**Kick-off: folding heavy-lift quadcopter**

A survey and inspection company needs a battery quadcopter to carry its scanners, cameras and small cargo. It flies the machines itself and repairs them in its own depot, so anything that breaks in the field must be quick to replace. Plan for 400 aircraft a year. This is a premium product: flight time and dependability come before price.

**Flying**
- Payload 4 kg, for 24 minutes, budgeted at an average draw of 1,800 W.
- Total thrust at least 1.5 times the loaded weight.
- Landings at 3 g with full payload.
- Rain and dust to IP54, from -20 to 40 °C.

**Payload**
- It bolts on with four M4 screws on a 28 x 46 mm rectangle, and hangs up to 200 mm deep.
- It needs 5, 12 and 24 V, and Ethernet.
- Payloads of 2 to 4 kg may feel at most a quarter of the airframe's vibration at hover speed.

**Batteries**
- 12S lithium, 45.6 V nominal, to suit the customer's chargers.
- A crew must change the batteries within a minute while the electronics stay on.

**Handling**
- At most 10 kg with batteries and no payload.
- At most 1.7 m from blade tip to blade tip, across the diagonal.
- Packed with its blades on, it goes into a case of 600 x 450 x 300 mm inside. Parts that come off without tools may lie beside it.
- One person makes it ready without tools.

**Repair**
- Propellers and landing gear are changed on site, motors and arms in the depot with ordinary hand tools.

We machine metal and mould plastics. We have no composites shop, so nothing may depend on laid-up carbon. Final assembly is done by a few fitters, so keep the number of different pieces down.

## Design

**What the numbers ask for**

I set a mass budget of 8.15 kg with packs, which gives 12.15 kg loaded. A 3 g landing then puts 3 x 12.15 x 9.81 / 4 = 90 N on each foot. My parts list adds up to about 8.9 kg, still to be weighed, so I size the lift for 12.9 kg, or 32 N a rotor in hover. Full thrust is set at 55 N a rotor.

**Rotors as large as the case allows**

I choose 550 mm propellers. I estimate that a pair of blades gives 30 N at 3,950 rpm, and 55 N at 5,400 rpm for 1.3 N m. At 32 N that is about 4,080 rpm and 0.76 N m, or 1,300 W at four shafts and about 1,500 W from the packs. With 450 mm propellers hover power rises by 550/450 to about 1,830 W, over the budget.

At the 1.7 m limit, 646 mm propellers would fit and save about 15%. But their arms are 47 mm longer, and the folded aircraft would measure about 570 x 490 mm, too much for a case of 600 x 450 mm.

The motor is a direct-drive outrunner rated at 1.0 N m, with 2.0 N m at peak. Hover stays inside the rating. Full thrust exceeds it and is for short bursts.

**Arms that fold past each other**

Arms that fold downward would hang 308 mm below their hinges. With 169 mm of body above, that is too tall for the case. So each arm swings 124° about a vertical pin, alongside the body. The rear arms fold first and the front ones lie outside them. Front and rear tubes are cranked differently so that they pass.

Carbon is ruled out, so the tubes are 25 x 1 mm 6061, bent freshly quenched and aged to T6. Full thrust acts 264 mm from the sleeve's mouth: 14.5 N m on a section modulus of 435 mm³ gives 33 MPa. Stiffness matters more than strength here. I estimate the arms' own modes at 33 to 50 Hz and above 70 Hz, either side of the 56 to 68 Hz of hover.

At the pin the moment is 55 N x 308 mm = 17 N m. Two bushes about 17 mm apart take roughly 1,000 N each, or 50 MPa on 5 x 4 mm, against 250 MPa allowed. A sprung hook wedges at 7° behind a barb and takes up the play of the open arm. A spring-loaded roller holds the folded arm.

**Moments that stay in metal**

The brackets could be screwed to the plastic body alone. Then the arms would lose half their support whenever the belly is opened for service. Instead, one milled aluminium centre frame carries all four brackets, the leg sockets and the payload, and the arms' moments cancel inside it. The plastic locates on the brackets' 4.8 mm spigots in 5.5 mm holes, so it can shrink or swell by about 0.2%.

**Two packs, one always live**

One large pack would cut the power at every change. Two packs in parallel, each of twelve 8 Ah cells, let the crew swap one while the other feeds the electronics. Together they hold 24 x 3.8 V x 8 Ah = 730 Wh. Each pack's manager blocks charging from a fuller mate.

The packs slide in from the rear on rails, meet floating blind-mate sockets, and are held by sprung latches. A power board on the bay's front wall fuses the four arm feeds, and has separate converters for the payload's 5, 12 and 24 V.

**Legs that come off**

With fixed legs the aircraft is 466 mm tall and misses the case. Folding legs would need four more hinges. Plug-in legs with an index plunger solve packing and field repair together.

A foot's 90 N acts about 157 mm out from where the tube leaves its ferrule. That is 14.1 N m, or about 160 MPa in a 12 x 1 mm tube. A landing on two legs doubles it, past the yield of 6061, so the legs are 7075-T6. The landing also twists each socket on the frame by 90 N x 150 mm = 13.5 N m. Two spring pins 14 mm apart take about 1,000 N each, a third of their single-shear strength.

**A payload that hangs quietly**

Bolting the payload to the frame would pass on all the rotor vibration. A dovetail shoe slides into a receiver on four silicone isolators of 5 N/mm. Four kilograms sag 40/20 = 2 mm, and payloads of 2 to 4 kg bounce below 20 Hz, well under rotor speed. At 3 g the isolators reach their 6 mm stops. An index plunger locks the shoe, and a thumb screw removes the play and is a second lock.

**How the pieces are made**

- Airframe and belly cover are moulded in glass-filled nylon, the top cover in ASA. The airframe is one piece, so the pack bay needs no joints. It costs a slide in the mould and 0.6° of draft along the bay.
- Brackets, sleeves, pods and frame are milled. One bracket and one sleeve serve all four corners.
- Pod covers are laser-cut, front pod fairings printed and feet moulded in rubber.
- Blades are moulded in glass-filled nylon, which needs thicker edges than carbon would.

Motors, speed controllers, avionics, connectors, isolators and plungers are bought.

**Leads through a moving joint**

The leads pass 17 mm from the hinge pin, so folding draws 17 x 2.16 rad = 37 mm of lead from a loop in the body. They slide in a long nylon bush, and a rubber plug in the sleeve takes their pull. The tongue's root stays 4 mm from the bracket's web, so it can't nip them.

One plug for an arm's supply and CAN leads would be 22 mm wide, and couldn't pass the bush's 14 mm bore when an arm is changed. So each of the three leads has its own plug of 6.8 x 9 mm, or 11.3 mm across the corners. They pass one by one, with 5.5 mm left beside each for the other leads. Their noses are keyed, so that each fits only its own hole in the power board's socket, where a bead latches it.

**Assembly and service**

1. Fit latches and power board to the airframe.
2. Build the arms, screw them to the centre frame, lift it in and plug in the leads.
3. Close the belly with computer, radio and fan, then hang the payload mount.
4. Fit the deck electronics, slide in the packs and close the cover.
5. Add legs and balanced propellers.

A propeller comes off as a trimmed set with two screws. A motor lifts off its pod once the pod's cover is open, its three leads are unplugged and four screws are out.

**Check against the brief**

- **Flight time:** 730 Wh / 1,800 W = 24.3 minutes on new, warm packs, with no reserve. Cold and aged packs are to be tested and will probably fall short. Before a cold flight the packs must be warmed to 20 °C in a heated bag, which isn't in the parts list yet. They still need larger cells, sized by tests on aged ones. The bay grows taller, and 1.1 kg is left under the mass limit.
- **Thrust:** 4 x 55 = 220 N against 127 N, or 1.7 times, and 1.6 times if larger cells bring the aircraft to 10 kg. Against the 1.5 asked, that rests on my estimate and isn't shown yet; the blades' thrust is to be tested before release.
- **Landing:** leg tube and socket pins hold by calculation: on two legs at 10 kg, 370 MPa against a yield of about 500 MPa, and 2,200 N a pin against 3,160 N. At 8.9 kg the load is 95 N a foot, and at 10 kg 103 N; a drop test must confirm the whole path.
- **Mass:** estimated 8.9 kg, inside 10 kg but over my own budget, because arms and legs are metal. Larger cells, brace, retuned arms and dust-tight housings must share the 1.1 kg left; a new parts list must show that they can.
- **Span:** 1,510 mm, met.
- **Case:** about 530 x 400 x 233 mm with blades on and legs off, met. The bay may grow by up to 67 mm.
- **Payload:** the M4 pattern is met. The pad is 233 mm above ground, 231 mm under 4 kg. At 3 g the isolators' stops leave 227 mm and the leg tubes bend by about 6 mm, which still clears a payload 200 mm deep, met. All three voltages and Ethernet are provided.
- **Vibration:** in bounce about 1 / ((56/20)² - 1) = 0.15 of the airframe's vibration passes, against 0.25 allowed. Rocking and sideways motion have to be worked out, and the whole mount is to be tested.
- **Pack change in a minute, and IP54 with temperature:** to be tested, but for dust IP54 is missed: the chassis under the sealed deck is ventilated, and open slots can't keep dust out. Closing the slots wouldn't do, for the arms' leads slide through open bushes. Each board under the deck must be housed dust-tight with its plugs, and its cooling fins must stand outside in the fan's air. The power board's cooling then has to be worked out.
- **Tool-free set-up:** met; arms latch and legs plug in.
- **Repair:** met for propellers, legs, motors and arms. An arm's plugs, 11.3 mm across the corners, pass its 14 mm bush one by one.
- **Voltage and materials:** 12 x 3.8 V = 45.6 V a pack, and no carbon, met.
- **Few different pieces:** met in part. Brackets, sleeves, pods and legs are alike at all four corners, but the four arm tubes all differ.
- **Cost and volume:** not costed. Whether moulds, milling and fitters can serve 400 aircraft a year must be worked out before the moulds are ordered.

The weak spots I accept: the rotors run through the arms' lower modes at start and stop. The packs may rock at about 62 Hz in moist nylon, inside the hover band. This one must go, for it could shake a pack's contacts loose in flight: the bay must be braced to the centre frame, so that the packs rock at least a fifth above hover speed. Larger cells can raise that speed to 70 Hz, where the arms' upper modes begin. So the arm tubes must be retuned until their modes lie clear of the new hover band, and a shake test with the larger cells must clear both arms and packs. A blade is replaced only with its mate. Folded arms can swing out in a hard knock, so the case must hold them.

The model that follows doesn't have these changes yet. The brace, the cells, the retuned arms, the heated bag and the dust-tight housings all hold up its release.

design.py (build123d, millimetres) builds the pieces and their assembly, and ends with product, the parts list, where each made piece names the folder of its shop programs. Its other words: bodies: what moves as one, the first standing still; joins: how the copies of a body hold; joints: a tree, each at 0 in the pose drawn; stops: copies that meet at the end of a range; followers: pushed along until they touch; springs: their two ends; cables: drawn only; order: each copy with the way it comes from, and how far; show: about six seconds of the product at work; carries: the load of its use; yearly: how many are made in a year; spec: the ratings, loads, sizes and flows of such a product; drives: what moves each axis; tools: tool points with their payload; balances: it walks, flies, swims or balances. Part 1 of 4:

FILE: design.py
"""Folding heavy-lift quadcopter: 1510 mm from tip to tip, 4 kg of payload, two 12S packs. +y is forward."""

import functools
import math

from build123d import *


CORNERS = [(1, 1), (-1, 1), (-1, -1), (1, -1)]  # front right, front left, rear left, rear right
SIDES = (1, -1)
LOW = (Align.CENTER, Align.CENTER, Align.MIN)
HIGH = (Align.CENTER, Align.CENTER, Align.MAX)

# Axes
ROTOR_X, ROTOR_Y = 326, 352
HINGE_X, HINGE_Y, HINGE_Z = 104, 138, 297
ROOT_ANGLE = 38  # the arm leaves its ear at this angle from x
TIP_ANGLE = {1: 29, -1: 52}  # front and rear arms are cranked differently, to pass each other when folded
FOLD = 124
BLADE_ANGLE = 33
PARK = {1: -41, -1: -11}  # rotor angles at which the folded blades lie along their arms

# Airframe
WALL = 2.2
SLIDE_DRAFT, DRAFT = 0.6, 1.0
SHUT_DRAFT = 3  # the edges of the arm mouths and beam notches lean so, for the mould's halves shut on each other there
COVE_R, ROOT_COVE_R = WALL / 2, 0.6  # in the corners between walls, and at the roots of ribs and wells
CHASSIS_TOP, CHASSIS_EDGE, BELLY_Z = 316, 0.8, 278
RIM_Z, CEILING_Z = BELLY_Z + WALL, CHASSIS_TOP - WALL
CHASSIS_HALF, CHASSIS_FRONT, CHASSIS_REAR, EAR_ROOT_X, EAR_ROOT_Y = 78.8, 164, 147.5, 31.6, 104
DECK_RIM_Z, DECK_RIM, DECK_REAR = 429, 2.4, -136
FUSELAGE_PLAN = [(77.6, DECK_REAR, 20), (74.9, 126, 14), (39, 161, 14)]  # right half, at the rim
WALL_END_Y = -104  # the flanks stop here, so that a hand can grip the packs
BULKHEAD_Y, BULKHEAD_T = 62.5, 2.4
BAY_SIDE, BAY_PLAY, RAIL_T, RAIL_H, SIDE_RAIL_Z = (76.4, 75.3), 0.8, 1.4, 10, 33
PACK_STOP_X, PACK_STOP_Z, PACK_STOP_T = 18, 39, 2  # four ribs on the bulkhead stop each pack, from its middle
POCKET_X, POCKET_Y, POCKET_Z = 24, -90, 427  # room for each pack latch
COVER_SCREWS = [(13, -127.5), (68, -108.5), (68, -42), (68, 7), (68, 58), (66, 121), (41, 147.5)]
COVER_BOSS_D, COVER_BOSS_Z = 7, 434
COVER_HOLE, INSERT_HOLE, INSERT_L, INSERT_CORE = 2.9, 3.5, 4, 2.6  # cover and bosses are drilled to one jig's pattern, for the two mouldings shrink unlike
DECK_SLOT = (-6, 89, 24, 9)  # cable way: x, y, length, width
DECK_LEADS = {"supply": (-13, 3), "second supply": (-7.5, 3), "computer": (-2.5, 2), "radio": (1.5, 2)}  # x and diameter in that way
VENT_HOLE, PATCH_D, PATCH_T, DECK_VENT, PACK_VENT_Z = 6, 12, 0.3, (-40, 96), 25  # membranes let the deck and each pack breathe
PORT_Y, PORT_Z, PORT_D = -14, 297, 16  # M12 service socket in the left flank
RIB_T, RIB_Z = 1.4, 309

# Top cover
COVER_Z, COVER_TOP, COVER_WALL, COVER_DRAFT = 430.2, 452, 2, 3
GASKET_W, GASKET_T = 3, 2  # self-adhesive closed-cell EPDM foam, squeezed to 1.2: soft enough to follow cover and deck between the screws
WELL_D, WELL_BORE, WELL_FLOOR = 8.4, 5.2, 1.8
CLOSE_WELLS = [COVER_SCREWS[k][1] for k in (0, 4)]  # y of those that stand within 1.5 of the skirt
CREST_Y, NOSE_FALL, CREST_R, CREASE_R, EAVE_R = 46, 3.7, 200, 16, 4  # the roof falls toward the nose
ROOF_PLAN, SHOULDER_FALL = [(45, -180), (45, 44, 44), (57, 63, 15), (47, 106, 15), (28, 124, 15)], 22  # right half, where the shoulders begin
SCOOPS = [(446.2, 41, (-21, -25.5), (-41, -49.5)), (444.8, 43, (-59, -64), (-92, -107))]  # floor z, inner x, front and rear edge from there to SCOOP_OUT
SCOOP_OUT, SCOOP_LEAN = 70, (45, 60, 10)  # inner, front and rear wall, from upright
LENS_X, LENS_Y, LENS_W, LENS_L, LENS_Z = 39, -75, 4.4, 22, 427.5
MOUNT_Y, MOUNT_W, MOUNT_T, MOUNT_PITCH, MOUNT_H, MOUNT_CONE, MOUNT_LEAN, MOUNT_BORE = 23.5, 32, 3.5, 23, 14, 24.6, 30, 10

# Arm hinge: u runs along the arm's root, v across it from the pin to the catch
ARM_V, MOUTH_U, MOUTH_V = 21, 10, (-5.2, 41)
STOP_U, STOP_V, FORK_U = -6, 27.5, -7.8  # the open arm meets the web only on a land beyond STOP_V
WEB_U, WALL_U, BACK_U, BACK_V = -11.7, -12.2, -30, 39.5
BRACKET_H, FORK_H, FORK_V, FORK_R = CEILING_Z - RIM_Z, 23.1, 38, 3.3
ROOM_V, ROOM_H, ROOM_R = (5.8, 33), 20.6, 6.4  # the room behind the web lies between the detent's spring and the catch's pin
BRACKET_SCREWS = [(-24, 6), (-15.5, 20), (-24, 33.5)]
SPIGOT_D, SPIGOT_H, SPIGOT_HOLE, SPIGOT_LEAD = 4.8, WALL - 0.1, 5.5, 0.4  # a seat for each ear screw; the play lets the mouldings grow or shrink 0.2% on the frame
FORK_LEAD, FORK_LEAD_ANGLE = 0.8, 30
PIN_D, PIN_PLAY, PIN_HEAD, PIN_HEAD_H, PIN_CENTRE, PIN_WAY = 5, 0.03, 8, 4, 1.2, 10
BUSH_OD, BUSH_L, BUSH_FLANGE, BUSH_T = 7, 5, 11, 1
CLIP_GROOVE, CLIP_D, CLIP_T = 4, 9, 0.7
TONGUE_H, TONGUE_U, KNUCKLE_R, BARB_V, WAIST_V, HOOK_U = 21, -3.8, 7.5, 34, 28, -1  # the tongue's root stays 4 mm off the web, so that it can't nip a lead
SLEEVE_AF, SLEEVE_U0, SLEEVE_U1, TUBE_U = 30, 10.3, 43, 12.5
CATCH_PIVOT, CATCH_H, CATCH_SWING, CATCH_PIN_D, CATCH_PIN_L = (-18, 36.5), 10, 12, 3, 32
CATCH_UNDER_V, SLOT_FLOOR_V, CATCH_TAIL, CATCH_BACK_U, CATCH_WEDGE = 35.3, 34.5, (-13.77, 26.1), -24.5, 7  # the hook wedges on the barb, with room to sink as it wears
CATCH_BORE, CATCH_SLOT = CATCH_PIN_D + 0.03, CATCH_H + 0.3
SPRING_OD, SPRING_WIRE, SPRING_COILS, SPRING_FREE, SPRING_L, SPRING_SEAT = 5, 0.9, 9, 16.3, 13.2, 5.3  # 28 N as fitted
SPRING_U, SPRING_V = -7.5, 30.8
ROLLER_D, ROLLER_L, ROLLER_SLOT, ROLLER_TRAVEL = 5, 32, 5.1, (-0.3, 1.9)  # a greased roller across the whole knuckle holds the folded arm with 1.8 N m and its friction
DETENT_OD, DETENT_ID, DETENT_BORE, DETENT_WASHER = 8, 4, 8.2, 1  # its die spring gives 378 N on the knuckle and 220 N in the notch
NOTCH_AT, NOTCH_PAST, NOTCH_EDGE, LOBE_V = 9, 5, 1, -7  # the notch's centre from the pin, its degrees past the stop and the radius of its edge; the folded stop's end
WAY_V, WIRE_WAY, LINER_BORE, LINER_L = 17, 16, 14, 28  # the leads slide in a long nylon bush, which is also the bracket's pilot in the centre frame
GRIP_HOLE, GRIP_D, GRIP_BEAD, GRIP_LEAD = 13, 13.8, (14.6, 2.5), 0.5  # a rubber plug in the tongue squeezes the leads; its bead takes their pull
ARM_LEADS = [(2.5, "grey", 3.2), (3.5, "red", 2.4), (1.8, "black", 3), (3.5, "black", 2.4)]  # CAN, plus, aerial and minus, a quarter turn apart: diameter, colour, radius in the plug
TUBE_PIN_U, TUBE_PIN_L = 17, 6  # a spring pin clocks each tube while its glue sets, and locks it after

TUBE_D, TUBE_WALL, BEND_R, KNEE_U, KNEE_S, GLUE = 25, 1, 75, 68, 130, 0.2

# Motor pod: s runs from the motor's axis toward the body
POD_D, POD_Z, POD_H, POD_ROOM, POD_ROOF = 67, 339.5, 29, 63, 2.5
POD_END, POD_SEAT, POD_BORE, POD_WAY, FLARE_R, BEVEL_R = 88, 52, TUBE_D + 0.1, 22, 30, 12
CROSS_S, CLAMP_S, CLAMP_W, CLAMP_H, CLAMP_FOOT_R, SLIT_W = 70, (65, 82), 11, 7, 3.3, 1.8
SLIT_SAW, SLIT_S, SLIT_DEPTH = 40, 64, 10
POD_COVER_T, POD_STEP_S, POD_SCREW_R, POD_SCREW_HOLE, POD_BOSS_R = 1.52, 34, 29.5, 2.9, 3.3
POD_LENS_W, POD_LENS_H, POD_LENS_R = 41, 23.5, 3
GATE_TAB = (2.5, 5, 2)  # behind the lens's top edge: it takes the gate, whose vestige so stands free in the pod
VENT_ANGLES, VENT_H, VENT_CUTTER, VENT_IN = (111, 125), 4, 20, 3
LEAD_S, LEAD_SLOT, SHAFT_WAY = 19, (11, 5), 14
AERIAL_T, AERIAL_W, AERIAL_L, AERIAL_TAPER, AERIAL_HOLE = 19, 13, 34, 2, 6.5
FAIRING_FACE, FAIRING_W, FAIRING_RIB, FAIRING_END = 37, 27, 7, 140  # front pods: flat face from the axis, its width, the rib's height, and the angle at which the rib ends
ESC_S, ESC_SIZE, ESC_BLOCK, ESC_PITCH = 4, (48, 25, 11), (6, 20, 5.5), 6  # the block on its back takes the supply and CAN leads
LAMP_SIZE, LAMP_PAD, LAMP_S, BOARD_T = (12, 24), (4.2, 3), -22, 1.6

# Motor, from its mounting face
MOTOR_D, MOTOR_PCD, MOTOR_FLOOR, MOTOR_SKIRT, TOWER_D, TOWER_H = 67, 32, 4.5, 18, 22, 34
STATOR_D, STATOR_Z, STATOR_H, SLOTS, POLES = 60, 20, 10, 24, 28
BELL_Z, BELL_TOP, BELL_SEAT, BELL_WALL, SHAFT_D, PILOT_D = 18.5, 39, 42, 1.3, 8, 6
BEARING_OD, BEARING_W, BEARING_Z = 16, 5, (0.5, 29)  # 688ZZ

# Propeller, from the motor's seat
PROP_D, BLADE_PIVOT, BLADE_SWING = 550, 20, 90
HUB_L, HUB_W, HUB_T, HUB_GAP, HUB_CAP_T, HUB_SCREW = 58, 20, 8, 6, 4, 7
ROOT_T, ROOT_R, NECK_W, NECK_X, BLADE_BOLT = 4.4, 9.5, 20, 11, 5
BOLT_SEAT = 3  # the blade bolt's shoulder stands so deep in the hub
TRIM_X, TRIM_M, TRIM_L = 13.3, 4, 4  # balancing screws: one left out or 8 long in place of 4 gives 4 g mm
WAVE_BORE, WAVE_D, WAVE_T, WAVE_L, WAVE_SEAT = 9.4, 11.6, 0.75, 2, 12
BLADE_ROWS = [  # from the pivot: x, leading and trailing edge, thickness, edge land, pitch angle
    (NECK_X, NECK_W / 2, -NECK_W / 2, ROOT_T, ROOT_T, 0), (21, 10, -11.5, 4.4, 3, 6), (35, 11.5, -19, 4.1, 1.2, 16), (50, 14, -27, 3.8, 0.9, 20),
    (70, 16, -30, 3.5, 0.85, 19.5), (100, 16, -28.5, 3.1, 0.8, 16.3), (140, 14.5, -24.5, 2.5, 0.8, 13.2), (180, 12, -19.5, 2.1, 0.8, 11),
    (215, 9, -15, 1.7, 0.8, 9.6), (240, 5.5, -12, 1.4, 0.8, 8.8), (PROP_D / 2 - BLADE_PIVOT, -1, -9, 1.1, 0.8, 8.3)]

LEG_TOP, LEG_FOOT = (87.7, 61, 290), (217, 217, 8)
LEG_D, LEG_WALL = 12, 1
SOCKET_R, SOCKET_BARREL, SOCKET_L, SOCKET_NOSE_R, SOCKET_BORE, SOCKET_SEAT = 13.5, 42, 60, 10.5, 16, 17
SOCKET_SCREW, SOCKET_GRIP, LOCK_S, LOCK_W = 6.5, 7, 24, 3.4
SOCKET_SEAMS, SEAM_W, SEAM_DEPTH = (30, 41), 0.7, 0.4
FLUTES, FLUTE_D, FLUTE_R, FLUTE_S = 6, 5, 13.2, 47
FERRULE_COLLAR, FERRULE_L, FERRULE_GROOVE, LEG_SEAT = 18, 66, 8, 32
FOOT_D, FOOT_NECK, FOOT_L, FOOT_EDGE, FOOT_SOLE = 25, 15, 29, 5, 8
LEG_LOCK = (6, 5, 3, 4, 7, 10)  # index plunger: thread, its length, pin, travel, hexagon, knob
BEAM_HALF, BEAM_Y, BEAM_TOP, BEAM_WEB, BEAM_END, BEAM_SCREW_X, BEAM_GRIP = 85, 56, 303, 3, 24, 62, 10.5
TIE_X, TIE_T = 55, 3
FRAME_T, FRAME_TOP, FRAME_R, STEP_Y, STEP_R = 3.5, 313.5, 4.1, 76, 3  # beyond the beams the frame is as deep as the hinge brackets
STRINGER_X, STRINGER_KNEE, PAD_V, YOKE_Y, YOKE_HOLES, YOKE_HOLE_D = 73, (76, 105.2), -7.2, 143.5, (13, 39), 20
FRAME_SCREWS, FRAME_TAP = [(v, side * 13.5) for v in (1.8, 24) for side in SIDES], 7.5  # four M3 draw each bracket on to its pad
DOWEL_S, DOWEL_D, DOWEL_L, DOWEL_HOLE = 7, 3, 10, 5.5  # spring pins in each leg socket's joint

# Packs: from the middle of the seam between case and cap
PACK_X, PACK_Y, PACK_Z = 36.3, -123, 368.5
PACK_W, PACK_H, PACK_R, CASE_L, CAP_L, PACK_WALL = 70.6, 100, 6, 181.5, 18, 1.6
LUG_W, LUG_L, LUG_H = 14, 14, 5
CHANNEL_DEPTH, CHANNEL_Z = 2.5, (18, 22)  # in each flank, half its floor and mouth: it guides the cells, and fingers pull on the ledge at its end
PLINTH_H, PLINTH_FOOT, PLINTH_TOP = 4, (33, -42.5, 46.5), (22, -26.5, 44.5)  # width, lower and upper edge
LEVEL_Z, LEVEL_SIZE, BUTTON_Z, BUTTON_D = [5 + 7.9 * i for i in range(5)], (8.4, 3.2), -9.5, 14
BUTTON_STEM, BUTTON_HEAD_H, COLLAR_D, COLLAR_L = 12, 4, 17, 5
BUTTON_RING, BUTTON_GROOVE, BUTTON_SHOULDER = (11.5, 1.5), 2.1, 1.5  # an O-ring, stretched 4% into a groove, seals the button in the cap's collar
GAUGE_SIZE, GAUGE_Z, GAUGE_Y, GAUGE_SCREW_X, GAUGE_PLUG = (48, 62), 11, -11.4, 20.5, (20, -21.5)
CELL_SIZE, CELL_Y, CELLS, TAB_W, TAB_L, TAB_T = (58, 160, 7), 2, 12, 20, 3, 0.3
PAD_SIZE, PAD_Y = (20, 115, 6), 100  # over and under the cells, which may swell by 3 mm each way; the case's draft squeezes them by up to 21%
END_PAD, END_PAD_X, END_GAP = (10, 80, 5), 23, 4  # beside the tabs, between the cells and each holder
HOLDER_SIZE, HOLDER_NOTCH, HOLDER_BOSS, BALANCE_HOLE = (58, 91, 2.4), (18.5, 38.5), 3.8, 1.5
HOLDER_STOP_X, HOLDER_STOP_Z, HOLDER_STOP_T = 25, (-40, -27, 0, 27, 40), 1.3  # ribs in cap and case shut the holders in
BMS_SIZE, BMS_SCREW, PLUG_Z, PLUG_SIZE, BLADE_L, PLUG_GAP = (40, 91), (13, 33), -22, (32, 12), 9, 0.5
FACE_SEAL, FACE_SEAL_W, FACE_SEAL_T = (44, 24, 7), 5, 6  # foam round the connector, squeezed 36% at the stop and 23% at the latch
LATCH_PIVOT, LATCH_Z, LATCH_T, LATCH_SWING, LATCH_SPRING_X, LATCH_PLAY = (42, -100), 419.4, 7, 12, 8, 0.8
LATCH_SHOULDER, LATCH_RING, LATCH_GLAND = (4, 10), 1, (5.6, 2.3)  # the pivot screw's shoulder, its O-ring's cord, and the ring's seat
LATCH_BOSS_Z = LATCH_Z + LATCH_T + LATCH_SHOULDER[1] - 0.1

# Electronics: x, y, length in x, length in y, screw places, height of the seat
POWER_SIZE, POWER_Z, POWER_SCREWS = (134, 100), 364, (62, 44, -32)
STANDOFF_M, STANDOFF_L, STANDOFF_AF = 3, 8, 5.5
OUTPUT_X, OUTPUT_Z, OUTPUT_SIZE, OUTPUT_PITCH, ARM_PLUG_L = {1: 15, -1: 45}, 322, (22, 9, 11), 7, 12  # the front and the rear arms' sockets on the power board
OUTPUT_HOLE, CONTACT_PITCH, CONTACT_SLOT = 3, 10, (2.4, 8.4)
PLUG_ROW_Z, BOARD_PLUGS = 360, {"computer": -51, "supply": -33, "second supply": -13, "payload": 27}  # x of the power board's other plugs
CONTROLLER = (0, -26, 44, 80, [(x, y) for x in (18, -18) for y in (36, -36)], 425.5)
GNSS_REAR = (0, -103, 30, 34, [(11, 13), (-11, -13)], 426)
GNSS_FRONT = (0, 132, *GNSS_REAR[2:5], 423.5)
TRAFFIC = (40, 96, 26, 34, [(9, 13), (-9, -13)], 424)
COMPUTER = (0, 97, 70, 46, [(x, y) for x in (31, -31) for y in (19, -19)], 285)
RANGER = (0, 130, 44, 18, [(18, 0), (-18, 0)], 285)
RADIO = (-52, COMPUTER[1], 32, 50, [(-12, 21), (12, -21)], 285)
DECK_UNITS, BELLY_UNITS = [CONTROLLER, GNSS_REAR, GNSS_FRONT, TRAFFIC], [COMPUTER, RANGER, RADIO]
COMPUTER_SINK, RADIO_SINK, SINK_BASE, FIN_H, FIN_T, FIN_PITCH = (40, 40), (24, 30), 4, 16, 1, 2.8  # length in x and y; the fins hang in a trough of the belly
TROUGH_X, TROUGH_W, TROUGH_Z = (-65.5, 43), 32, 264
FAN_W, FAN_T, FAN_PITCH, FAN_HOLE, FAN_FLANGE, FAN_BORE, FAN_HUB, FAN_BLADES, FAN_R = 40, 20, 32, 3.3, 3.5, 37.4, 22, 7, 3.4  # in a pocket under the computer's fins
AIR_SLOT, AIR_PITCH, RADIO_OUTLET, CHASSIS_OUTLET = 3.2, 4.8, (-58, RADIO[1], 12, 6), (0, -100, 44, 6)  # outlets: x, y, length and number of the slots
DRAIN_D = 6.5  # in the middle of the belly, for rain that the fan draws in
EYE_X, EYE_D, GROMMET_HOLE, LAMP_PAD_Z = 6.5, 10, 8, 422.5
TAP_BOSS, TAP_HOLE, TAP_DEPTH = 4.8, 1.8, 5.5

# Payload mount
DAMPER_X, DAMPER_D, DAMPER_H, DAMPER_STUD, DAMPER_NUT = 45, 18, 22, 10, 4.5
DAMPER_BELLY, DAMPER_WALL, DAMPER_PLATE = 26, 2, 1.5  # hollow barrels of 5 N/mm: 2 kg bounces at 19 Hz and 4 kg at 16 Hz, where it sags 2 mm
DAMPER_CAGE, DAMPER_HEAD, DAMPER_PLAY, DAMPER_TRAVEL = 13, 8, 2, 6  # inside, a head hangs free in a cage, and catches the load if the rubber tears
RECEIVER_T, RECEIVER_HALF, RECEIVER_REAR, RECEIVER_FRONT, RAIL_HALF, RAIL_FLARE = 2, 29.5, -44, 57, 27, (2, 8)
DOVETAIL_W, DOVETAIL_H, DOVETAIL_ANGLE, DOVETAIL_PLAY = 50, 10, 60, 0.1
SHOE_H, SHOE_FRONT, SHOE_NOSE, SHOE_LIP, SHOE_HOLES, SHOE_SLIDE = 11.5, 40, (5, 16), (34, 5, 8), (14, 23), 70
SHOE_PAD_H, SHOE_PAD_L, SHOE_PAD_INSET, SHOE_TAP = 9, 56, 6.5, 10  # the pad holds the payload 8 mm under both lock knobs
SHOE_LOCK, PAYLOAD_LOCK_Z = (8, 5.4, 4, 5, 10, 16), -6.6  # index plunger, as for the legs
LOCK_NOTCH, LOCK_NOTCH_R = (18, 4.5, 7.5), 1.7  # its pin drops into a notch in the shoe's flank: x, width and depth from the top face
THUMB_M, THUMB_L, THUMB_PITCH, THUMB_TURNS, THUMB_HEAD, THUMB_SEAT = 4, 16, 0.7, 8, (16, 3.5), (19, 10)  # the clamp screw bears in a notch: its x and width
PAYLOAD_SOCKET, PAYLOAD_SCREWS, PAYLOAD_TONGUE = (30, 14, 9), (10, 51), (15, 6, 4)
PAYLOAD_PLUG, PLUG_SCREW_X, BELLY_PORT = (22, 10, 9), 6, (59, 98)


def tan(degrees):
    return math.tan(math.radians(degrees))


def polar(radius, degrees):
    return radius * math.cos(math.radians(degrees)), radius * math.sin(math.radians(degrees))


def turned(point, degrees, about=(0, 0)):
    """A point of the plane, turned about another."""
    p = Vector(point[0] - about[0], point[1] - about[1]).rotate(Axis.Z, degrees)
    return p.X + about[0], p.Y + about[1]


def both(half):
    """A whole outline from its right half."""
    return [*half, *[(-x, *rest) for x, *rest in half[::-1]]]


def oblong(x0, y0, x1, y1, radius=0):
    return [(x0, y0, radius), (x1, y0, radius), (x1, y1, radius), (x0, y1, radius)]


def drawn_in(corners, inset):
    """Corners (x, y) or (x, y, radius) of an outline, moved in by inset, anticlockwise."""
    if sum(a[0] * b[1] - a[1] * b[0] for a, b in zip(corners, [*corners[1:], corners[0]])) < 0:
        corners = corners[::-1]
    moved = []
    for k, corner in enumerate(corners):
        before, here, after = (Vector(*c[:2]) for c in (corners[k - 1], corner, corners[(k + 1) % len(corners)]))
        a, b = (here - before).normalized(), (after - here).normalized()
        point = here + (a + b).rotate(Axis.Z, 90) * (inset / (1 + a.dot(b)))
        moved.append((point.X, point.Y, max(corner[2] - math.copysign(1, a.cross(b).Z) * inset, 0.3) if corner[2:] and corner[2] else 0))
    return moved


def outline(corners, inset=0.0):
    """A face through corners, each rounded by its radius."""
    corners = drawn_in(corners, inset)
    with BuildSketch() as sketch:
        Polygon(*[corner[:2] for corner in corners], align=None)
        for x, y, radius in corners:
            if radius:
                fillet(sketch.vertices().sort_by_distance((x, y, 0))[0], radius)
    return sketch.face()


def drafted(corners, level, z0, z1, draft, inset=0.0, plane=Plane.XY):
    """A prism from z0 to z1 that has the outline at level and narrows upward by draft."""
    with BuildPart() as prism:
        loft([plane.offset(z) * outline(corners, inset + (z - level) * tan(draft)) for z in (z0, z1)], ruled=True)
    return prism.part


def post(x, y, d, tip, root, draft=DRAFT, plane=Plane.XY):
    """A drafted boss or core pin that is d across at its tip."""
    way = plane.z_dir * math.copysign(1, root - tip)
    return Solid.make_cone(d / 2, d / 2 + abs(root - tip) * tan(draft), abs(root - tip), Plane(plane.from_local_coords((x, y, tip)), z_dir=way))


def hole(start, way, d, depth):
    return Solid.make_cylinder(d / 2, depth, Plane(start, z_dir=way))


def drilled(start, way, d, depth):
    """A blind hole with the drill's point."""
    return hole(start, way, d, depth) + Solid.make_cone(d / 2, 0, 0.3 * d, Plane(Vector(start) + Vector(way) * depth, z_dir=way))


def lead_in(mouth, way, d, size=0.4):
    """The chamfer at the mouth of a bore."""
    return Solid.make_cone(d / 2 + size, d / 2, size, Plane(mouth, z_dir=way))


def corners_of(body, inside=False):
    """The sharp outside edges of a body, or its sharp inside corners."""
    sides, sharp = {}, []
    for face in body.faces():
        for edge in face.edges():
            sides.setdefault(edge, []).append((face.normal_at(edge @ 0.5), edge.tangent_at(0.5)))
    for edge, ((normal, way), *others) in sides.items():
        if others and normal.cross(others[0][0]).dot(way) * (-1 if inside else 1) > 0.3:
            sharp.append(edge)
    return ShapeList(sharp)


def ring(section):
    """A body of revolution about z from corners (radius, z)."""
    with BuildPart() as body:
        revolve(Plane.XZ * outline(section), Axis.Z)
    return body.part


FORWARD = Plane((0, 0, 0), x_dir=(-1, 0, 0), z_dir=(0, 1, 0))  # sections across the aircraft: local y is height, local z is forward


def hinge_plane(sx, sy):
    u = Vector(sx * polar(1, ROOT_ANGLE)[0], sy * polar(1, ROOT_ANGLE)[1])
    return Plane((sx * HINGE_X, sy * HINGE_Y, HINGE_Z), x_dir=u, z_dir=(0, 0, sx * sy))


def on_ear(u, v, sx=1, sy=1):
    return tuple(hinge_plane(sx, sy).from_local_coords((u, v, 0)))[:2]


def pod_plane(sx, sy):
    x, y = polar(1, TIP_ANGLE[sy])
    return Plane((sx * ROTOR_X, sy * ROTOR_Y, POD_Z), x_dir=(-sx * x, -sy * y, 0), z_dir=(0, 0, 1))


def leg_plane(sx, sy):
    """z runs down the leg; x leans toward the chassis."""
    top, foot = (Vector(sx * x, sy * y, z) for x, y, z in (LEG_TOP, LEG_FOOT))
    down, inward = (foot - top).normalized(), Vector(-sx, 0, 0)
    return Plane(top, x_dir=inward - down * inward.dot(down), z_dir=down)


def bay_plane(z):
    """The bay's floor and roof follow the slide's draft: z is the height at the packs' seam."""
    return Plane((0, PACK_Y, z), x_dir=(1, 0, 0), z_dir=(0, math.copysign(tan(SLIDE_DRAFT), z - PACK_Z), 1))


BAY_FLOOR, BAY_ROOF = PACK_Z - PACK_H / 2 - 0.1, PACK_Z + PACK_H / 2 + BAY_PLAY
BULKHEAD = Plane((0, BULKHEAD_Y, POWER_Z), x_dir=(-1, 0, 0), z_dir=(0, 1, -tan(SLIDE_DRAFT)))
SOCKET_Y = PACK_Z + PLUG_Z - POWER_Z  # the pack sockets, on the power board
POWER_HOLES = [*[(side * POWER_SCREWS[0], y) for y in POWER_SCREWS[1:] for side in SIDES], (0, SOCKET_Y)]
COVER_HOLES = [(side * x, y) for x, y in COVER_SCREWS for side in SIDES]
MOUNT_HOLES = [(x * MOUNT_PITCH / 2, y * MOUNT_PITCH / 2) for x, y in CORNERS]
EAR_SCREWS = [on_ear(u, v, *corner) for corner in CORNERS for u, v in BRACKET_SCREWS]
PIN_SPOTS = [(sx * HINGE_X, sy * HINGE_Y) for sx, sy in CORNERS]
BEAM_SPOTS = [(sx * BEAM_SCREW_X, sy * BEAM_Y) for sx, sy in CORNERS]
DAMPER_SPOTS = [(sx * DAMPER_X, sy * BEAM_Y) for sx, sy in CORNERS]
EAR = [(CHASSIS_HALF, EAR_ROOT_Y, 4), (*on_ear(MOUTH_U, MOUTH_V[0]), 8), (*on_ear(MOUTH_U, MOUTH_V[1]), 3)]
NOSE_X = EAR_ROOT_X + (EAR[2][0] - EAR_ROOT_X) * (CHASSIS_FRONT - CHASSIS_REAR) / (EAR[2][1] - CHASSIS_REAR)
CHASSIS_PLAN = both([(EAR_ROOT_X, -CHASSIS_REAR, 12), *[(x, -y, r) for x, y, r in EAR[::-1]], *EAR, (NOSE_X, CHASSIS_FRONT, 6)])


def screw_spots(unit):
    return [(unit[0] + x, unit[1] + y) for x, y in unit[4]]


# ---------------------------------------------------------------- airframe and covers

def bay_core(rails=True):
    """What the slide leaves open: the pack bay with its guide rails, and the two latch pockets."""
    def flank(z):
        return BAY_SIDE[0] + (BAY_SIDE[1] - BAY_SIDE[0]) * (z - BAY_FLOOR) / (BAY_ROOF - BAY_FLOOR), z

    guide, half, rear = PACK_X + PACK_W / 2 + BAY_PLAY, RAIL_T / 2, PACK_Y - (30 if rails else 80)
    side_rails = [p for z in (PACK_Z - SIDE_RAIL_Z, PACK_Z + SIDE_RAIL_Z) for p in (flank(z - half), (guide, z - half), (guide, z + half), flank(z + half))]
    tunnel = [(half, BAY_FLOOR + RAIL_H), (half, BAY_FLOOR), flank(BAY_FLOOR), *side_rails, flank(BAY_ROOF), (half, BAY_ROOF), (half, BAY_ROOF - RAIL_H)]
    with BuildPart() as core:
        add(drafted(both(tunnel if rails else [flank(BAY_FLOOR), flank(BAY_ROOF)]), PACK_Y, rear, BULKHEAD_Y + 5, SLIDE_DRAFT, plane=FORWARD))
        split(bisect_by=BULKHEAD, keep=Keep.BOTTOM)
        if rails:
            fillet([edge for edge in corners_of(core.part) if edge.center().Y > PACK_Y], COVE_R)
        for side in SIDES:
            pocket = [(POCKET_X, BAY_ROOF - 5), flank(BAY_ROOF - 5), flank(POCKET_Z), (POCKET_X, POCKET_Z, COVE_R * rails)]
            grip = oblong(PACK_X, BAY_FLOOR, CHASSIS_HALF + 6, POCKET_Z)
            for section, end in ((pocket, POCKET_Y), (grip, WALL_END_Y)):
                add(drafted([(side * x, *rest) for x, *rest in section], PACK_Y, rear, end, SLIDE_DRAFT, plane=FORWARD))
    return core.part


def under_core():
    """What the lower half of the mould leaves open: chassis, nose, arm mouths and beam notches."""
    with BuildPart() as floor:
        add(drafted(both(FUSELAGE_PLAN), DECK_RIM_Z, CEILING_Z - 2, CHASSIS_TOP + 10, SLIDE_DRAFT, WALL))
        split(bisect_by=bay_plane(BAY_FLOOR - WALL), keep=Keep.BOTTOM)
    with BuildPart() as nose:
        add(drafted(both(FUSELAGE_PLAN), DECK_RIM_Z, CEILING_Z - 2, DECK_RIM_Z, SLIDE_DRAFT, WALL))
        split(bisect_by=bay_plane(BAY_ROOF), keep=Keep.BOTTOM)
        split(bisect_by=BULKHEAD.offset(BULKHEAD_T), keep=Keep.TOP)
        add(floor.part)
        fillet([edge for edge in corners_of(nose.part) if edge.center().Z > CEILING_Z], COVE_R)
    with BuildPart() as core:
        add(drafted(CHASSIS_PLAN, CHASSIS_TOP, RIM_Z - 1, CEILING_Z, DRAFT, WALL))
        fillet(core.edges().group_by(Axis.Z)[-1], COVE_R)
        add(nose.part)
        for sx, sy in CORNERS:
            mouth = [on_ear(u, v, sx, sy) for u, v, _ in oblong(WALL_U, MOUTH_V[0] - 8, MOUTH_U + 5, MOUTH_V[1] + 9)]
            add(drafted(mouth, CEILING_Z, RIM_Z - 1, CEILING_Z, SHUT_DRAFT))
            notch = oblong(sx * (CHASSIS_HALF - 6), sy * (LEG_TOP[1] - BEAM_END / 2), sx * (CHASSIS_HALF + 4), sy * (LEG_TOP[1] + BEAM_END / 2))
            add(drafted(notch, BEAM_TOP, RIM_Z - 1, BEAM_TOP, SHUT_DRAFT, -0.3))
    return core.part


def deck_well():
    """The sunk deck for the avionics"""
    (x0, y0, _), (x1, y1, _) = FUSELAGE_PLAN[:2]
    step_y, step_x = POCKET_Y - DECK_RIM + WALL, POCKET_X + DECK_RIM - WALL + 0.2
    plan = both([(step_x, DECK_REAR, 5), (step_x, step_y, 2), (x0 + (x1 - x0) * (step_y - y0) / (y1 - y0), step_y, 5), *FUSELAGE_PLAN[1:]])
    with BuildPart() as well:
        add(drafted(plan, DECK_RIM_Z, BAY_ROOF - 4, DECK_RIM_Z + 1, -DRAFT, DECK_RIM))
        split(bisect_by=bay_plane(BAY_ROOF + WALL), keep=Keep.TOP)
        fillet(well.faces().sort_by(Axis.Z)[0].edges(), COVE_R)
    return well.part


def bulkhead_holes():
    """Windows for the pack sockets, and the power board's screws"""
    with BuildPart() as holes:
        with BuildSketch(BULKHEAD.offset(-1)):
            with Locations(*[(side * PACK_X, SOCKET_Y) for side in SIDES]):
                RectangleRounded(PLUG_SIZE[0] + 1, PLUG_SIZE[1] + 1, 1)
            with Locations(*POWER_HOLES):
                Circle(1.7)
        extrude(amount=BULKHEAD_T + 2, dir=(0, 1, 0))
        split(bisect_by=BULKHEAD.offset(BULKHEAD_T), keep=Keep.BOTTOM)
    return holes.part


def deck_z(y):
    return BAY_ROOF + WALL - (y - PACK_Y) * tan(SLIDE_DRAFT)


def spigot_holes(z, way):
    """Through a wall, countersunk on the side from which the spigots enter"""
    return [hole((x, y, z), (0, 0, way), SPIGOT_HOLE, WALL) + lead_in((x, y, z), (0, 0, way), SPIGOT_HOLE, SPIGOT_LEAD) for x, y in EAR_SCREWS]


def make_airframe(drilled_holes=True):
    """One moulding: chassis with four ears, pack bay, nose and avionics deck."""
    fuselage, edge_z = drafted(both(FUSELAGE_PLAN), DECK_RIM_Z, CHASSIS_TOP - 1, DECK_RIM_Z, SLIDE_DRAFT), CHASSIS_TOP - CHASSIS_EDGE
    with BuildPart() as ledge:  # the room over the chassis, which runs into the fuselage's foot in a cove
        extrude(Plane.XY.offset(CHASSIS_TOP) * outline(CHASSIS_PLAN, -5), 5)
        add(fuselage, mode=Mode.SUBTRACT)
        fillet(ledge.faces().sort_by(Axis.Z)[0].inner_wires()[0].edges(), COVE_R)
    with BuildPart() as frame:
        add([drafted(CHASSIS_PLAN, CHASSIS_TOP, RIM_Z, edge_z, DRAFT), drafted(CHASSIS_PLAN, edge_z, edge_z, CHASSIS_TOP + 1.5, 45, -CHASSIS_EDGE * tan(DRAFT)), fuselage])
        add(ledge.part, mode=Mode.SUBTRACT)
        add([under_core(), bay_core(), deck_well()], mode=Mode.SUBTRACT)
        for side in SIDES:  # ribs under the packs
            rib = oblong(side * PACK_X - RIB_T / 2, DECK_REAR + 4, side * PACK_X + RIB_T / 2, BULKHEAD_Y, RIB_T / 3)
            add(drafted(rib, BAY_FLOOR, RIB_Z, BAY_FLOOR + 3, -SLIDE_DRAFT).split(bay_plane(BAY_FLOOR - 1), Keep.BOTTOM))
        fillet([edge for edge in corners_of(frame.part, inside=True) if abs(abs(edge.center().X) - PACK_X) < RIB_T and edge.center().Z < BAY_FLOOR], ROOT_COVE_R)
        for x in [side * PACK_X + way * PACK_STOP_X for side in SIDES for way in SIDES]:
            for way in SIDES:
                stop = oblong(x - PACK_STOP_T / 2, PACK_Z + way * PACK_STOP_Z, x + PACK_STOP_T / 2, PACK_Z + way * (PACK_H / 2 - 0.5))
                add(drafted(stop, BULKHEAD_Y, PACK_Y + CASE_L, BULKHEAD_Y + 1, -DRAFT, plane=FORWARD))
        floor = {y: BAY_FLOOR + (y - PACK_Y) * tan(SLIDE_DRAFT) - WALL for _, y in BEAM_SPOTS}
        add([post(x, y, 9, BEAM_TOP, floor[y] + 1) for x, y in BEAM_SPOTS])
        add([hole((x, y, BEAM_TOP), (0, 0, 1), 5, 6) for x, y in BEAM_SPOTS], mode=Mode.SUBTRACT)  # heat-set inserts M4
        add([post(x, y, 4.4, floor[y], BEAM_TOP + 5) for x, y in BEAM_SPOTS], mode=Mode.SUBTRACT)
        foot = {(x, y): DECK_RIM_Z if abs(x) > POCKET_X and y < POCKET_Y else deck_z(y) for x, y in COVER_HOLES}
        add([post(x, y, COVER_BOSS_D, COVER_BOSS_Z, z - 1) for (x, y), z in foot.items()])
        add([post(x, y, INSERT_CORE, z - 0.5, COVER_BOSS_Z, SLIDE_DRAFT) for (x, y), z in foot.items()], mode=Mode.SUBTRACT)
        seats = [(x, y, unit[5]) for unit in DECK_UNITS for x, y in screw_spots(unit)]
        add([post(x, y, TAP_BOSS, z, deck_z(y) - 1) for x, y, z in seats])
        add([hole((x, y, z), (0, 0, -1), TAP_HOLE, TAP_DEPTH) for x, y, z in seats], mode=Mode.SUBTRACT)
        for side in SIDES:
            x, y = side * LATCH_PIVOT[0], LATCH_PIVOT[1]
            add(post(x, y, 8.5, LATCH_BOSS_Z, DECK_RIM_Z - 1))
            add([post(x, y, LATCH_SHOULDER[0] + 0.15, LATCH_Z + LATCH_T, LATCH_BOSS_Z, SLIDE_DRAFT), hole((x, y, LATCH_BOSS_Z), (0, 0, -1), *LATCH_GLAND)], mode=Mode.SUBTRACT)
            add(post(-x - side * LATCH_SPRING_X, LATCH_Z + LATCH_T / 2, SPRING_OD - 2 * SPRING_WIRE - 0.3, POCKET_Y - 3, POCKET_Y + 1, plane=FORWARD))  # pip in the latch's spring
            with Locations((side * LENS_X, LENS_Y, LAMP_PAD_Z)):
                Box(LAMP_SIZE[0] - 2, LAMP_SIZE[1] - 4, 2, align=HIGH)  # level seat for the lamp board
        add(bulkhead_holes(), mode=Mode.SUBTRACT)
        with BuildSketch(Plane.XY.offset(BAY_ROOF - 5)):
            with Locations(DECK_SLOT[:2]):
                SlotOverall(*DECK_SLOT[2:])
        extrude(amount=10, mode=Mode.SUBTRACT)
        add([hole((x, y, CEILING_Z - 1), (0, 0, 1), PIN_WAY, WALL + 2) for x, y in PIN_SPOTS], mode=Mode.SUBTRACT)
        if drilled_holes:
            add([*spigot_holes(CEILING_Z, 1), hole((*DECK_VENT, BAY_ROOF - 5), (0, 0, 1), VENT_HOLE, 10)], mode=Mode.SUBTRACT)
            add([drilled((x, y, COVER_BOSS_Z), (0, 0, -1), INSERT_HOLE, INSERT_L) for x, y in COVER_HOLES], mode=Mode.SUBTRACT)  # heat-set inserts M2.5
            add(hole((-CHASSIS_HALF - 2, PORT_Y, PORT_Z), (1, 0, 0), PORT_D + 0.5, 7), mode=Mode.SUBTRACT)
    return frame.part


FAN_Z = TROUGH_Z - FAN_T
FAN_HOLES = [(x * FAN_PITCH / 2, y * FAN_PITCH / 2) for x, y in CORNERS]


def belly_well(depth=0.0):
    """The outer shape of the fins' trough and the fan's pocket, or the room that lies depth inside it."""
    x, y, half = COMPUTER[0], COMPUTER[1], FAN_W / 2 + COVE_R
    trough, pocket = oblong(TROUGH_X[0], y - TROUGH_W / 2, TROUGH_X[1], y + TROUGH_W / 2, FAN_R), oblong(x - half, y - half, x + half, y + half, FAN_R)
    with BuildPart() as well:
        for plan, floor in ((trough, TROUGH_Z), (pocket, FAN_Z)):
            add(drafted(plan, floor, floor - WALL + depth, BELLY_Z + 1 + 2 * depth, -DRAFT, depth - WALL))
            fillet(well.edges().group_by(Axis.Z)[0], COVE_R + WALL - depth)
    return well.part


def make_belly_cover(drilled_holes=True):
    """Closes the chassis and carries computer, radio and rangefinder. The fan draws through a grille and blows up into the computer's fins;
    a third of the air leaves through the radio's fins, and the rest rises past the power board and leaves at the rear"""
    with BuildPart() as belly:
        extrude(Plane.XY.offset(BELLY_Z) * outline(CHASSIS_PLAN, -(CHASSIS_TOP - RIM_Z) * tan(DRAFT)), WALL)
        add(belly_well())
        fillet(corners_of(belly.part, inside=True), COVE_R)
        add(belly_well(WALL), mode=Mode.SUBTRACT)
        inside = CHASSIS_HALF - WALL + 0.4
        lips = [(side * inside, -45, side * (inside - RIB_T), 45) for side in SIDES] + [(-28, -CHASSIS_REAR + WALL - 0.4, 28, -CHASSIS_REAR + WALL - 0.4 + RIB_T), (-50, CHASSIS_FRONT - WALL + 0.4 - RIB_T, 50, CHASSIS_FRONT - WALL + 0.4)]
        ribs = [(side * PACK_X - RIB_T / 2, y0, side * PACK_X + RIB_T / 2, y1) for side in SIDES for y0, y1 in ((-45, 45), (-135, -68))]
        for x0, y0, x1, y1 in lips + ribs:
            extrude(Plane.XY.offset(RIM_Z) * outline(oblong(x0, y0, x1, y1)), 2.5)
        seats = [(x, y, unit[5]) for unit in BELLY_UNITS for x, y in screw_spots(unit)]
        add([post(x, y, TAP_BOSS, z, RIM_Z - 1) for x, y, z in seats])
        add([hole((x, y, z), (0, 0, -1), TAP_HOLE, TAP_DEPTH) for x, y, z in seats], mode=Mode.SUBTRACT)
        with BuildSketch(Plane.XY.offset(BELLY_Z)):
            for spots, d in ((PIN_SPOTS, PIN_WAY), (DAMPER_SPOTS, 4.5), ([BELLY_PORT], PORT_D + 0.5), ([(side * EYE_X, RANGER[1]) for side in SIDES], EYE_D + 0.4)):
                with Locations(*spots):
                    Circle(d / 2)
            for x, y, length, count in (RADIO_OUTLET, CHASSIS_OUTLET):
                with Locations((x, y)), GridLocations(0, AIR_PITCH, 1, count):
                    SlotOverall(length, AIR_SLOT)
        extrude(amount=FAN_T, both=True, mode=Mode.SUBTRACT)
        with BuildSketch(Plane((*COMPUTER[:2], FAN_Z))):
            for y in [k * AIR_PITCH for k in range(-3, 4)]:
                with Locations((0, y)):
                    SlotOverall(math.sqrt(FAN_BORE ** 2 - 4 * y ** 2), AIR_SLOT)
            with Locations(*FAN_HOLES):
                Circle(2.25)
        extrude(amount=-WALL, mode=Mode.SUBTRACT)
        if drilled_holes:
            add([*spigot_holes(RIM_Z, -1), hole((0, 0, BELLY_Z), (0, 0, 1), DRAIN_D, WALL)], mode=Mode.SUBTRACT)
    return belly.part


def facet(points, side=1):
    """The plane through three points, looking up."""
    a, b, c = (Vector(side * x, y, z) for x, y, z in points)
    normal = (b - a).cross(c - a).normalized()
    return Plane(a, z_dir=normal * math.copysign(1, normal.Z))


def above(planes, depth, side):
    """The room over all of the planes, each sunk by depth, on one side of the cover."""
    with BuildPart() as room:
        with Locations((side * 55, 0, COVER_TOP - 5)):
            Box(70, 320, 30)
        for plane in planes:
            split(bisect_by=plane.offset(-depth), keep=Keep.TOP)
    return room.part


def scoop_planes(floor, inner, front, rear, side):
    def wall(a, b, lean, away):
        run = Vector(b[0] - a[0], b[1] - a[1]).normalized().rotate(Axis.Z, away) * tan(lean)
        return facet([(*a, floor), (*b, floor), (a[0] + run.X, a[1] + run.Y, floor + 1)], side)

    return [Plane.XY.offset(floor), wall((inner, rear[0]), (inner, front[0]), SCOOP_LEAN[0], 90),
            wall((inner, front[0]), (SCOOP_OUT, front[1]), SCOOP_LEAN[1], 90), wall((inner, rear[0]), (SCOOP_OUT, rear[1]), SCOOP_LEAN[2], -90)]

@functools.cache
def cover_body(depth=0.0):
    """The cover's outer shape, or the room that lies depth under it."""
    side_view = [(-170, COVER_Z - 20), (190, COVER_Z - 20), (190, COVER_TOP - (190 - CREST_Y) * tan(NOSE_FALL)), (CREST_Y, COVER_TOP, CREST_R), (-170, COVER_TOP)]
    with BuildPart() as body:
        add(drafted(both(ROOF_PLAN), COVER_TOP, COVER_TOP - 17, COVER_TOP + 1, 90 - SHOULDER_FALL, depth / polar(1, SHOULDER_FALL)[1]))
        extrude(body.faces().sort_by(Axis.Z)[0], 10)
        extrude(Plane.YZ * outline(side_view, depth), 120, both=True, mode=Mode.INTERSECT)
        roof = [face for face in body.faces() if face.normal_at().Z > 0.99]
        fillet([e for face in roof for e in face.edges() if abs(e.center().X) > 1 or e.center().Y > 100], CREASE_R - depth)
        add(drafted(both(FUSELAGE_PLAN), COVER_Z, COVER_Z - bool(depth), COVER_TOP + 1, COVER_DRAFT, depth), mode=Mode.INTERSECT)
        skirt = [face for face in body.faces() if 0 < face.normal_at().Z < 0.1]
        fillet([e for face in skirt for e in face.edges() if e.bounding_box().min.Z > COVER_Z + 1], EAVE_R - depth)
        for side in SIDES:
            for scoop in SCOOPS:
                add(above(scoop_planes(*scoop, side), depth, side), mode=Mode.SUBTRACT)
    return body.part


@functools.cache
def cover_room():
    """The room under the cover, round its scoops and screw wells. The wells that stand close to the skirt have no cove: it would fill the gap, and the skin would sink there"""
    coved = [(side * x, y) for x, y in COVER_SCREWS if y not in CLOSE_WELLS for side in SIDES]
    with BuildPart() as room:
        add(cover_body(COVER_WALL))
        fillet([edge for edge in corners_of(room.part) if edge.center().Z > COVER_Z], COVER_WALL / 2)
        add([post(x, y, WELL_D, COVER_BOSS_Z, COVER_TOP) for x, y in COVER_HOLES], mode=Mode.SUBTRACT)
        fillet([edge for edge in corners_of(room.part) if edge.center().Z > COVER_Z and any(math.dist(tuple(edge.center())[:2], spot) < WELL_D / 2 + 1 for spot in coved)], ROOT_COVE_R)
    return room.part


def make_top_cover(drilled_holes=True):
    with BuildPart() as cover:
        add(cover_body())
        add(cover_room(), mode=Mode.SUBTRACT)
        add([post(x, y, WELL_BORE, COVER_BOSS_Z + WELL_FLOOR, COVER_TOP + 1) for x, y in COVER_HOLES], mode=Mode.SUBTRACT)
        with BuildSketch(Plane.XY.offset(COVER_Z)):
            if drilled_holes:
                with Locations(*COVER_HOLES):
                    Circle(COVER_HOLE / 2)
            with Locations(*[(x, MOUNT_Y + y) for x, y in MOUNT_HOLES]):
                Circle(1.7)
            with Locations(*[(side * LENS_X, LENS_Y) for side in SIDES]):
                Rectangle(LENS_W + GLUE, LENS_L + 2 * GLUE)
        extrude(amount=COVER_TOP - COVER_Z, mode=Mode.SUBTRACT)
    return cover.part


def make_cover_gasket():
    with BuildPart() as gasket:
        extrude(outline(both(FUSELAGE_PLAN)), GASKET_T)
        extrude(outline(both(FUSELAGE_PLAN), GASKET_W), GASKET_T, mode=Mode.SUBTRACT)
    return gasket.part


LENS_H = SCOOPS[1][0] + (SCOOPS[1][1] - LENS_X) / tan(SCOOP_LEAN[0]) - LENS_Z
LENS_SECTION = [(-LENS_W / 2, 0), (LENS_W / 2, 0), (LENS_W / 2, LENS_H - LENS_W / 2), (-LENS_W / 2, LENS_H + LENS_W / 2)]


def make_cover_lens():
    """A light pipe from the deck's lamp up into the scoop's wall."""
    with BuildPart() as lens:
        extrude(Plane.XZ * outline(LENS_SECTION), LENS_L / 2, both=True)
    return lens.part


def make_top_mount():
    with BuildPart() as mount:
        with BuildSketch():
            RectangleRounded(MOUNT_W, MOUNT_W, 4)
            with Locations(*MOUNT_HOLES):
                Circle(1.7, mode=Mode.SUBTRACT)
        extrude(amount=MOUNT_T)
        with Locations((0, 0, MOUNT_T)):
            Cone(MOUNT_CONE / 2, MOUNT_CONE / 2 - (MOUNT_H - MOUNT_T) * tan(MOUNT_LEAN), MOUNT_H - MOUNT_T, align=LOW)
        Cylinder(MOUNT_BORE / 2, MOUNT_H - 3, align=LOW, mode=Mode.SUBTRACT)
    return mount.part


def pad_holes(sx, sy):
    """The leads' way and the four screws in one of the frame's pads: where each enters from the bracket, and its diameter."""
    plane = hinge_plane(sx, sy)
    return [(plane.from_local_coords((BACK_U, v, z)), d) for (v, z), d in [((WAY_V, 0), WIRE_WAY), *[(spot, 3.4) for spot in FRAME_SCREWS]]]


YOKE_SPOTS = [(Vector(sx * x, sy * YOKE_Y, HINGE_Z), Vector(0, -sy, 0)) for sx, sy in CORNERS for x in YOKE_HOLES]


def make_centre_frame():
    """Two beams and two ties take the legs and the payload. Stringers and a yoke at each end carry the hinge brackets on four pads, so that the arms' moments
    cancel in metal and not in the mouldings. The arms' own modes lie at 33 to 50 Hz and over 70, either side of the 56 to 68 turns a second of hover"""
    y0, y1, web, pad, height = LEG_TOP[1] - BEAM_END / 2, LEG_TOP[1] + BEAM_END / 2, BEAM_WEB / 2, 5, BEAM_TOP - RIM_Z
    pad_x, pad_y = on_ear(BACK_U, PAD_V)
    band = [(STRINGER_X, y1, FRAME_R), (*STRINGER_KNEE, 7), (pad_x, pad_y, 1), (pad_x - (YOKE_Y - pad_y) * tan(ROOT_ANGLE), YOKE_Y, 6)]
    outside = [(TIE_X + TIE_T / 2, y0, 8), (BEAM_HALF, y0, 1), (BEAM_HALF, y1, 1), *band]
    window = [(TIE_X - TIE_T / 2, BEAM_Y - pad, 6.5), (DAMPER_X - 4, BEAM_Y - pad, 4), (DAMPER_X - 12, BEAM_Y - web, 8)]
    knee, near, far = (corner[:2] for corner in drawn_in(both(band), FRAME_T)[1:4])
    bay = [(DAMPER_X - 12, BEAM_Y + web, 8), (DAMPER_X - 4, BEAM_Y + pad, 4), (STRINGER_X - FRAME_T - 1, BEAM_Y + pad, 6.5), (*knee, 7 + FRAME_T), (*near, FRAME_R), (*far, FRAME_R)]
    with BuildPart() as frame:
        with BuildSketch(Plane.XY.offset(RIM_Z)):
            for quarter, mode in ((outside, Mode.ADD), (window, Mode.SUBTRACT)):
                add(outline(both([*[(x, -y, r) for x, y, r in quarter[::-1]], *quarter])), mode=mode)
            add([outline(both([(x, side * y, r) for x, y, r in bay])) for side in SIDES], mode=Mode.SUBTRACT)
        extrude(amount=FRAME_TOP - RIM_Z)
        extrude(Plane.YZ * outline(oblong(-STEP_Y, BEAM_TOP, STEP_Y, FRAME_TOP + 2 * STEP_R, STEP_R)), BEAM_HALF + 1, both=True, mode=Mode.SUBTRACT)
        add([hole(p, -hinge_plane(*corner).x_dir, d, FRAME_T + 0.5) for corner in CORNERS for p, d in pad_holes(*corner)], mode=Mode.SUBTRACT)
        add([hole(p, way, YOKE_HOLE_D, FRAME_T) for p, way in YOKE_SPOTS], mode=Mode.SUBTRACT)
        add([hole((x, y, RIM_Z), (0, 0, 1), d, depth) for x, y in DAMPER_SPOTS for d, depth in ((4, 10), (3.3, height))], mode=Mode.SUBTRACT)
        add([hole((x, y, RIM_Z), (0, 0, 1), d, depth) for x, y in BEAM_SPOTS for d, depth in ((4.5, height), (7.5, height - BEAM_GRIP))], mode=Mode.SUBTRACT)
        for sx, sy in CORNERS:
            add([hole(p, (-sx, 0, 0), 4, 11) for p in socket_screws(sx, sy)] + [drilled(p, (-sx, 0, 0), DOWEL_D, DOWEL_HOLE) for p in socket_dowels(sx, sy)], mode=Mode.SUBTRACT)
        add(hole((-TIE_X - TIE_T, PORT_Y, PORT_Z), (1, 0, 0), GROMMET_HOLE, 2 * TIE_T), mode=Mode.SUBTRACT)  # for the service socket's lead
    return frame.part


# ---------------------------------------------------------------- legs

LEG_L = (Vector(LEG_FOOT) - Vector(LEG_TOP)).length
LEG_LEAN = math.degrees(math.asin(leg_plane(1, 1).z_dir.X))  # between the leg and the beam's end face
SOCKET_FLAT = LEG_TOP[0] - BEAM_HALF
FLUTE_SPOTS = [polar(FLUTE_R, 360 * k / FLUTES) for k in range(FLUTES)]
FOOT_END = LEG_L + FOOT_EDGE - (FOOT_EDGE + (FOOT_D / 2 - FOOT_EDGE) * math.hypot(*tuple(leg_plane(1, 1).z_dir)[:2]) - LEG_FOOT[2]) / -leg_plane(1, 1).z_dir.Z  # its rim meets the floor


def socket_screws(sx, sy):
    """Where the leg socket's two screws enter the beam."""
    plane = leg_plane(sx, sy)
    return [plane.origin + plane.y_dir * (side * SOCKET_SCREW) - Vector(sx * SOCKET_FLAT, 0, 0) for side in SIDES]


def socket_dowels(sx, sy):
    """Where its two spring pins enter it; they take the twist of a landing."""
    a, b = socket_screws(sx, sy)
    return [(a + b) / 2 + (b - a).normalized().cross(Vector(1, 0, 0)) * (side * DOWEL_S) for side in SIDES]


def make_leg_socket():
    """The same for all four corners: the plunger screws into either side."""
    inward = Vector(1, 0, 0).rotate(Axis.Y, LEG_LEAN)
    with BuildPart() as socket:
        with BuildSketch(Plane.XZ):
            with BuildLine():
                RadiusArc((0, -SOCKET_R), (SOCKET_R, 0), -SOCKET_R)
                Polyline((SOCKET_R, 0), (SOCKET_R, SOCKET_BARREL), (SOCKET_NOSE_R, SOCKET_L), (SOCKET_BORE / 2 + 0.5, SOCKET_L), (SOCKET_BORE / 2, SOCKET_L - 0.5), (SOCKET_BORE / 2, SOCKET_SEAT), (0, SOCKET_SEAT), (0, -SOCKET_R))
            make_face()
        revolve(axis=Axis.Z)
        split(bisect_by=Plane(inward * SOCKET_FLAT, z_dir=inward), keep=Keep.BOTTOM)
        for side in SIDES:
            start = inward * SOCKET_FLAT + Vector(0, side * SOCKET_SCREW, 0)
            add([hole(start, -inward, 4.5, 25), hole(start - inward * SOCKET_GRIP, -inward, 7.5, 25)], mode=Mode.SUBTRACT)
            add(hole(inward * SOCKET_FLAT + inward.cross(Vector(0, side * DOWEL_S, 0)), -inward, DOWEL_D, DOWEL_HOLE), mode=Mode.SUBTRACT)
            add(hole((0, 0, LOCK_S), (0, side, 0), LEG_LOCK[0], 20), mode=Mode.SUBTRACT)
        add([ring(oblong(SOCKET_R - SEAM_DEPTH, s, SOCKET_R + 1, s + SEAM_W)) for s in SOCKET_SEAMS], mode=Mode.SUBTRACT)
        add([hole((x, y, FLUTE_S), (0, 0, 1), FLUTE_D, SOCKET_L) for x, y in FLUTE_SPOTS], mode=Mode.SUBTRACT)
    return socket.part


FERRULE_R = SOCKET_BORE / 2 - 0.03
FERRULE_SECTION = [(0, SOCKET_SEAT + 0.5), (FERRULE_R - 1, SOCKET_SEAT + 0.5), (FERRULE_R, SOCKET_SEAT + 1.5), (FERRULE_R, LOCK_S - LOCK_W / 2), (FERRULE_GROOVE / 2, LOCK_S - LOCK_W / 2), (FERRULE_GROOVE / 2, LOCK_S + LOCK_W / 2),
                   (FERRULE_R, LOCK_S + LOCK_W / 2), (FERRULE_R, SOCKET_L), (FERRULE_COLLAR / 2, SOCKET_L), (FERRULE_COLLAR / 2, FERRULE_L - 1), (FERRULE_COLLAR / 2 - 1, FERRULE_L),
                   ((LEG_D + GLUE) / 2 + 0.4, FERRULE_L), ((LEG_D + GLUE) / 2, FERRULE_L - 0.4), ((LEG_D + GLUE) / 2, LEG_SEAT), (0, LEG_SEAT)]


def make_leg_ferrule():
    """Bonded on the leg; the plunger's pin drops into its groove."""
    with BuildPart() as ferrule:
        revolve(Plane.XZ * outline(FERRULE_SECTION), Axis.Z)
    return ferrule.part


def make_leg_tube():
    with BuildPart() as tube:
        with BuildSketch(Plane.XY.offset(LEG_SEAT)):
            Circle(LEG_D / 2)
            Circle(LEG_D / 2 - LEG_WALL, mode=Mode.SUBTRACT)
        extrude(amount=FOOT_END - FOOT_SOLE - LEG_SEAT)
    return tube.part


def make_foot():
    """From the sole's middle, z down the leg."""
    with BuildPart() as foot:
        section = [(0, 0), (FOOT_D / 2, 0, FOOT_EDGE), (FOOT_D / 2, -FOOT_EDGE - 2, 5), (FOOT_NECK / 2, 6 - FOOT_L, 10), (FOOT_NECK / 2, -FOOT_L, 0.6), (LEG_D / 2 + 0.02, -FOOT_L), (LEG_D / 2 + 0.02, -FOOT_SOLE), (0, -FOOT_SOLE)]
        revolve(Plane.XZ * outline(section), Axis.Z)
    return foot.part


# ---------------------------------------------------------------- arm hinge

def ear_edge(u, near):
    """v of the ear's flank at u, on the pin's or the catch's side."""
    root = hinge_plane(1, 1).to_local_coords(Vector(CHASSIS_HALF, EAR_ROOT_Y) if near else Vector(EAR_ROOT_X, CHASSIS_REAR))
    v = MOUTH_V[not near]
    return v + (root.Y - v) * (u - MOUTH_U) / (root.X - MOUTH_U)


BRACKET_TAP = SPIGOT_H + (BRACKET_H - ROOM_H) / 2 + 1
ROLLER_U = -KNUCKLE_R - ROLLER_D / 2
DETENT_U = ROLLER_U - ROLLER_D / 2 - DETENT_WASHER  # the spring lies between here and the centre frame's pad
DETENT_FLOOR = ROLLER_U + ROLLER_TRAVEL[0]
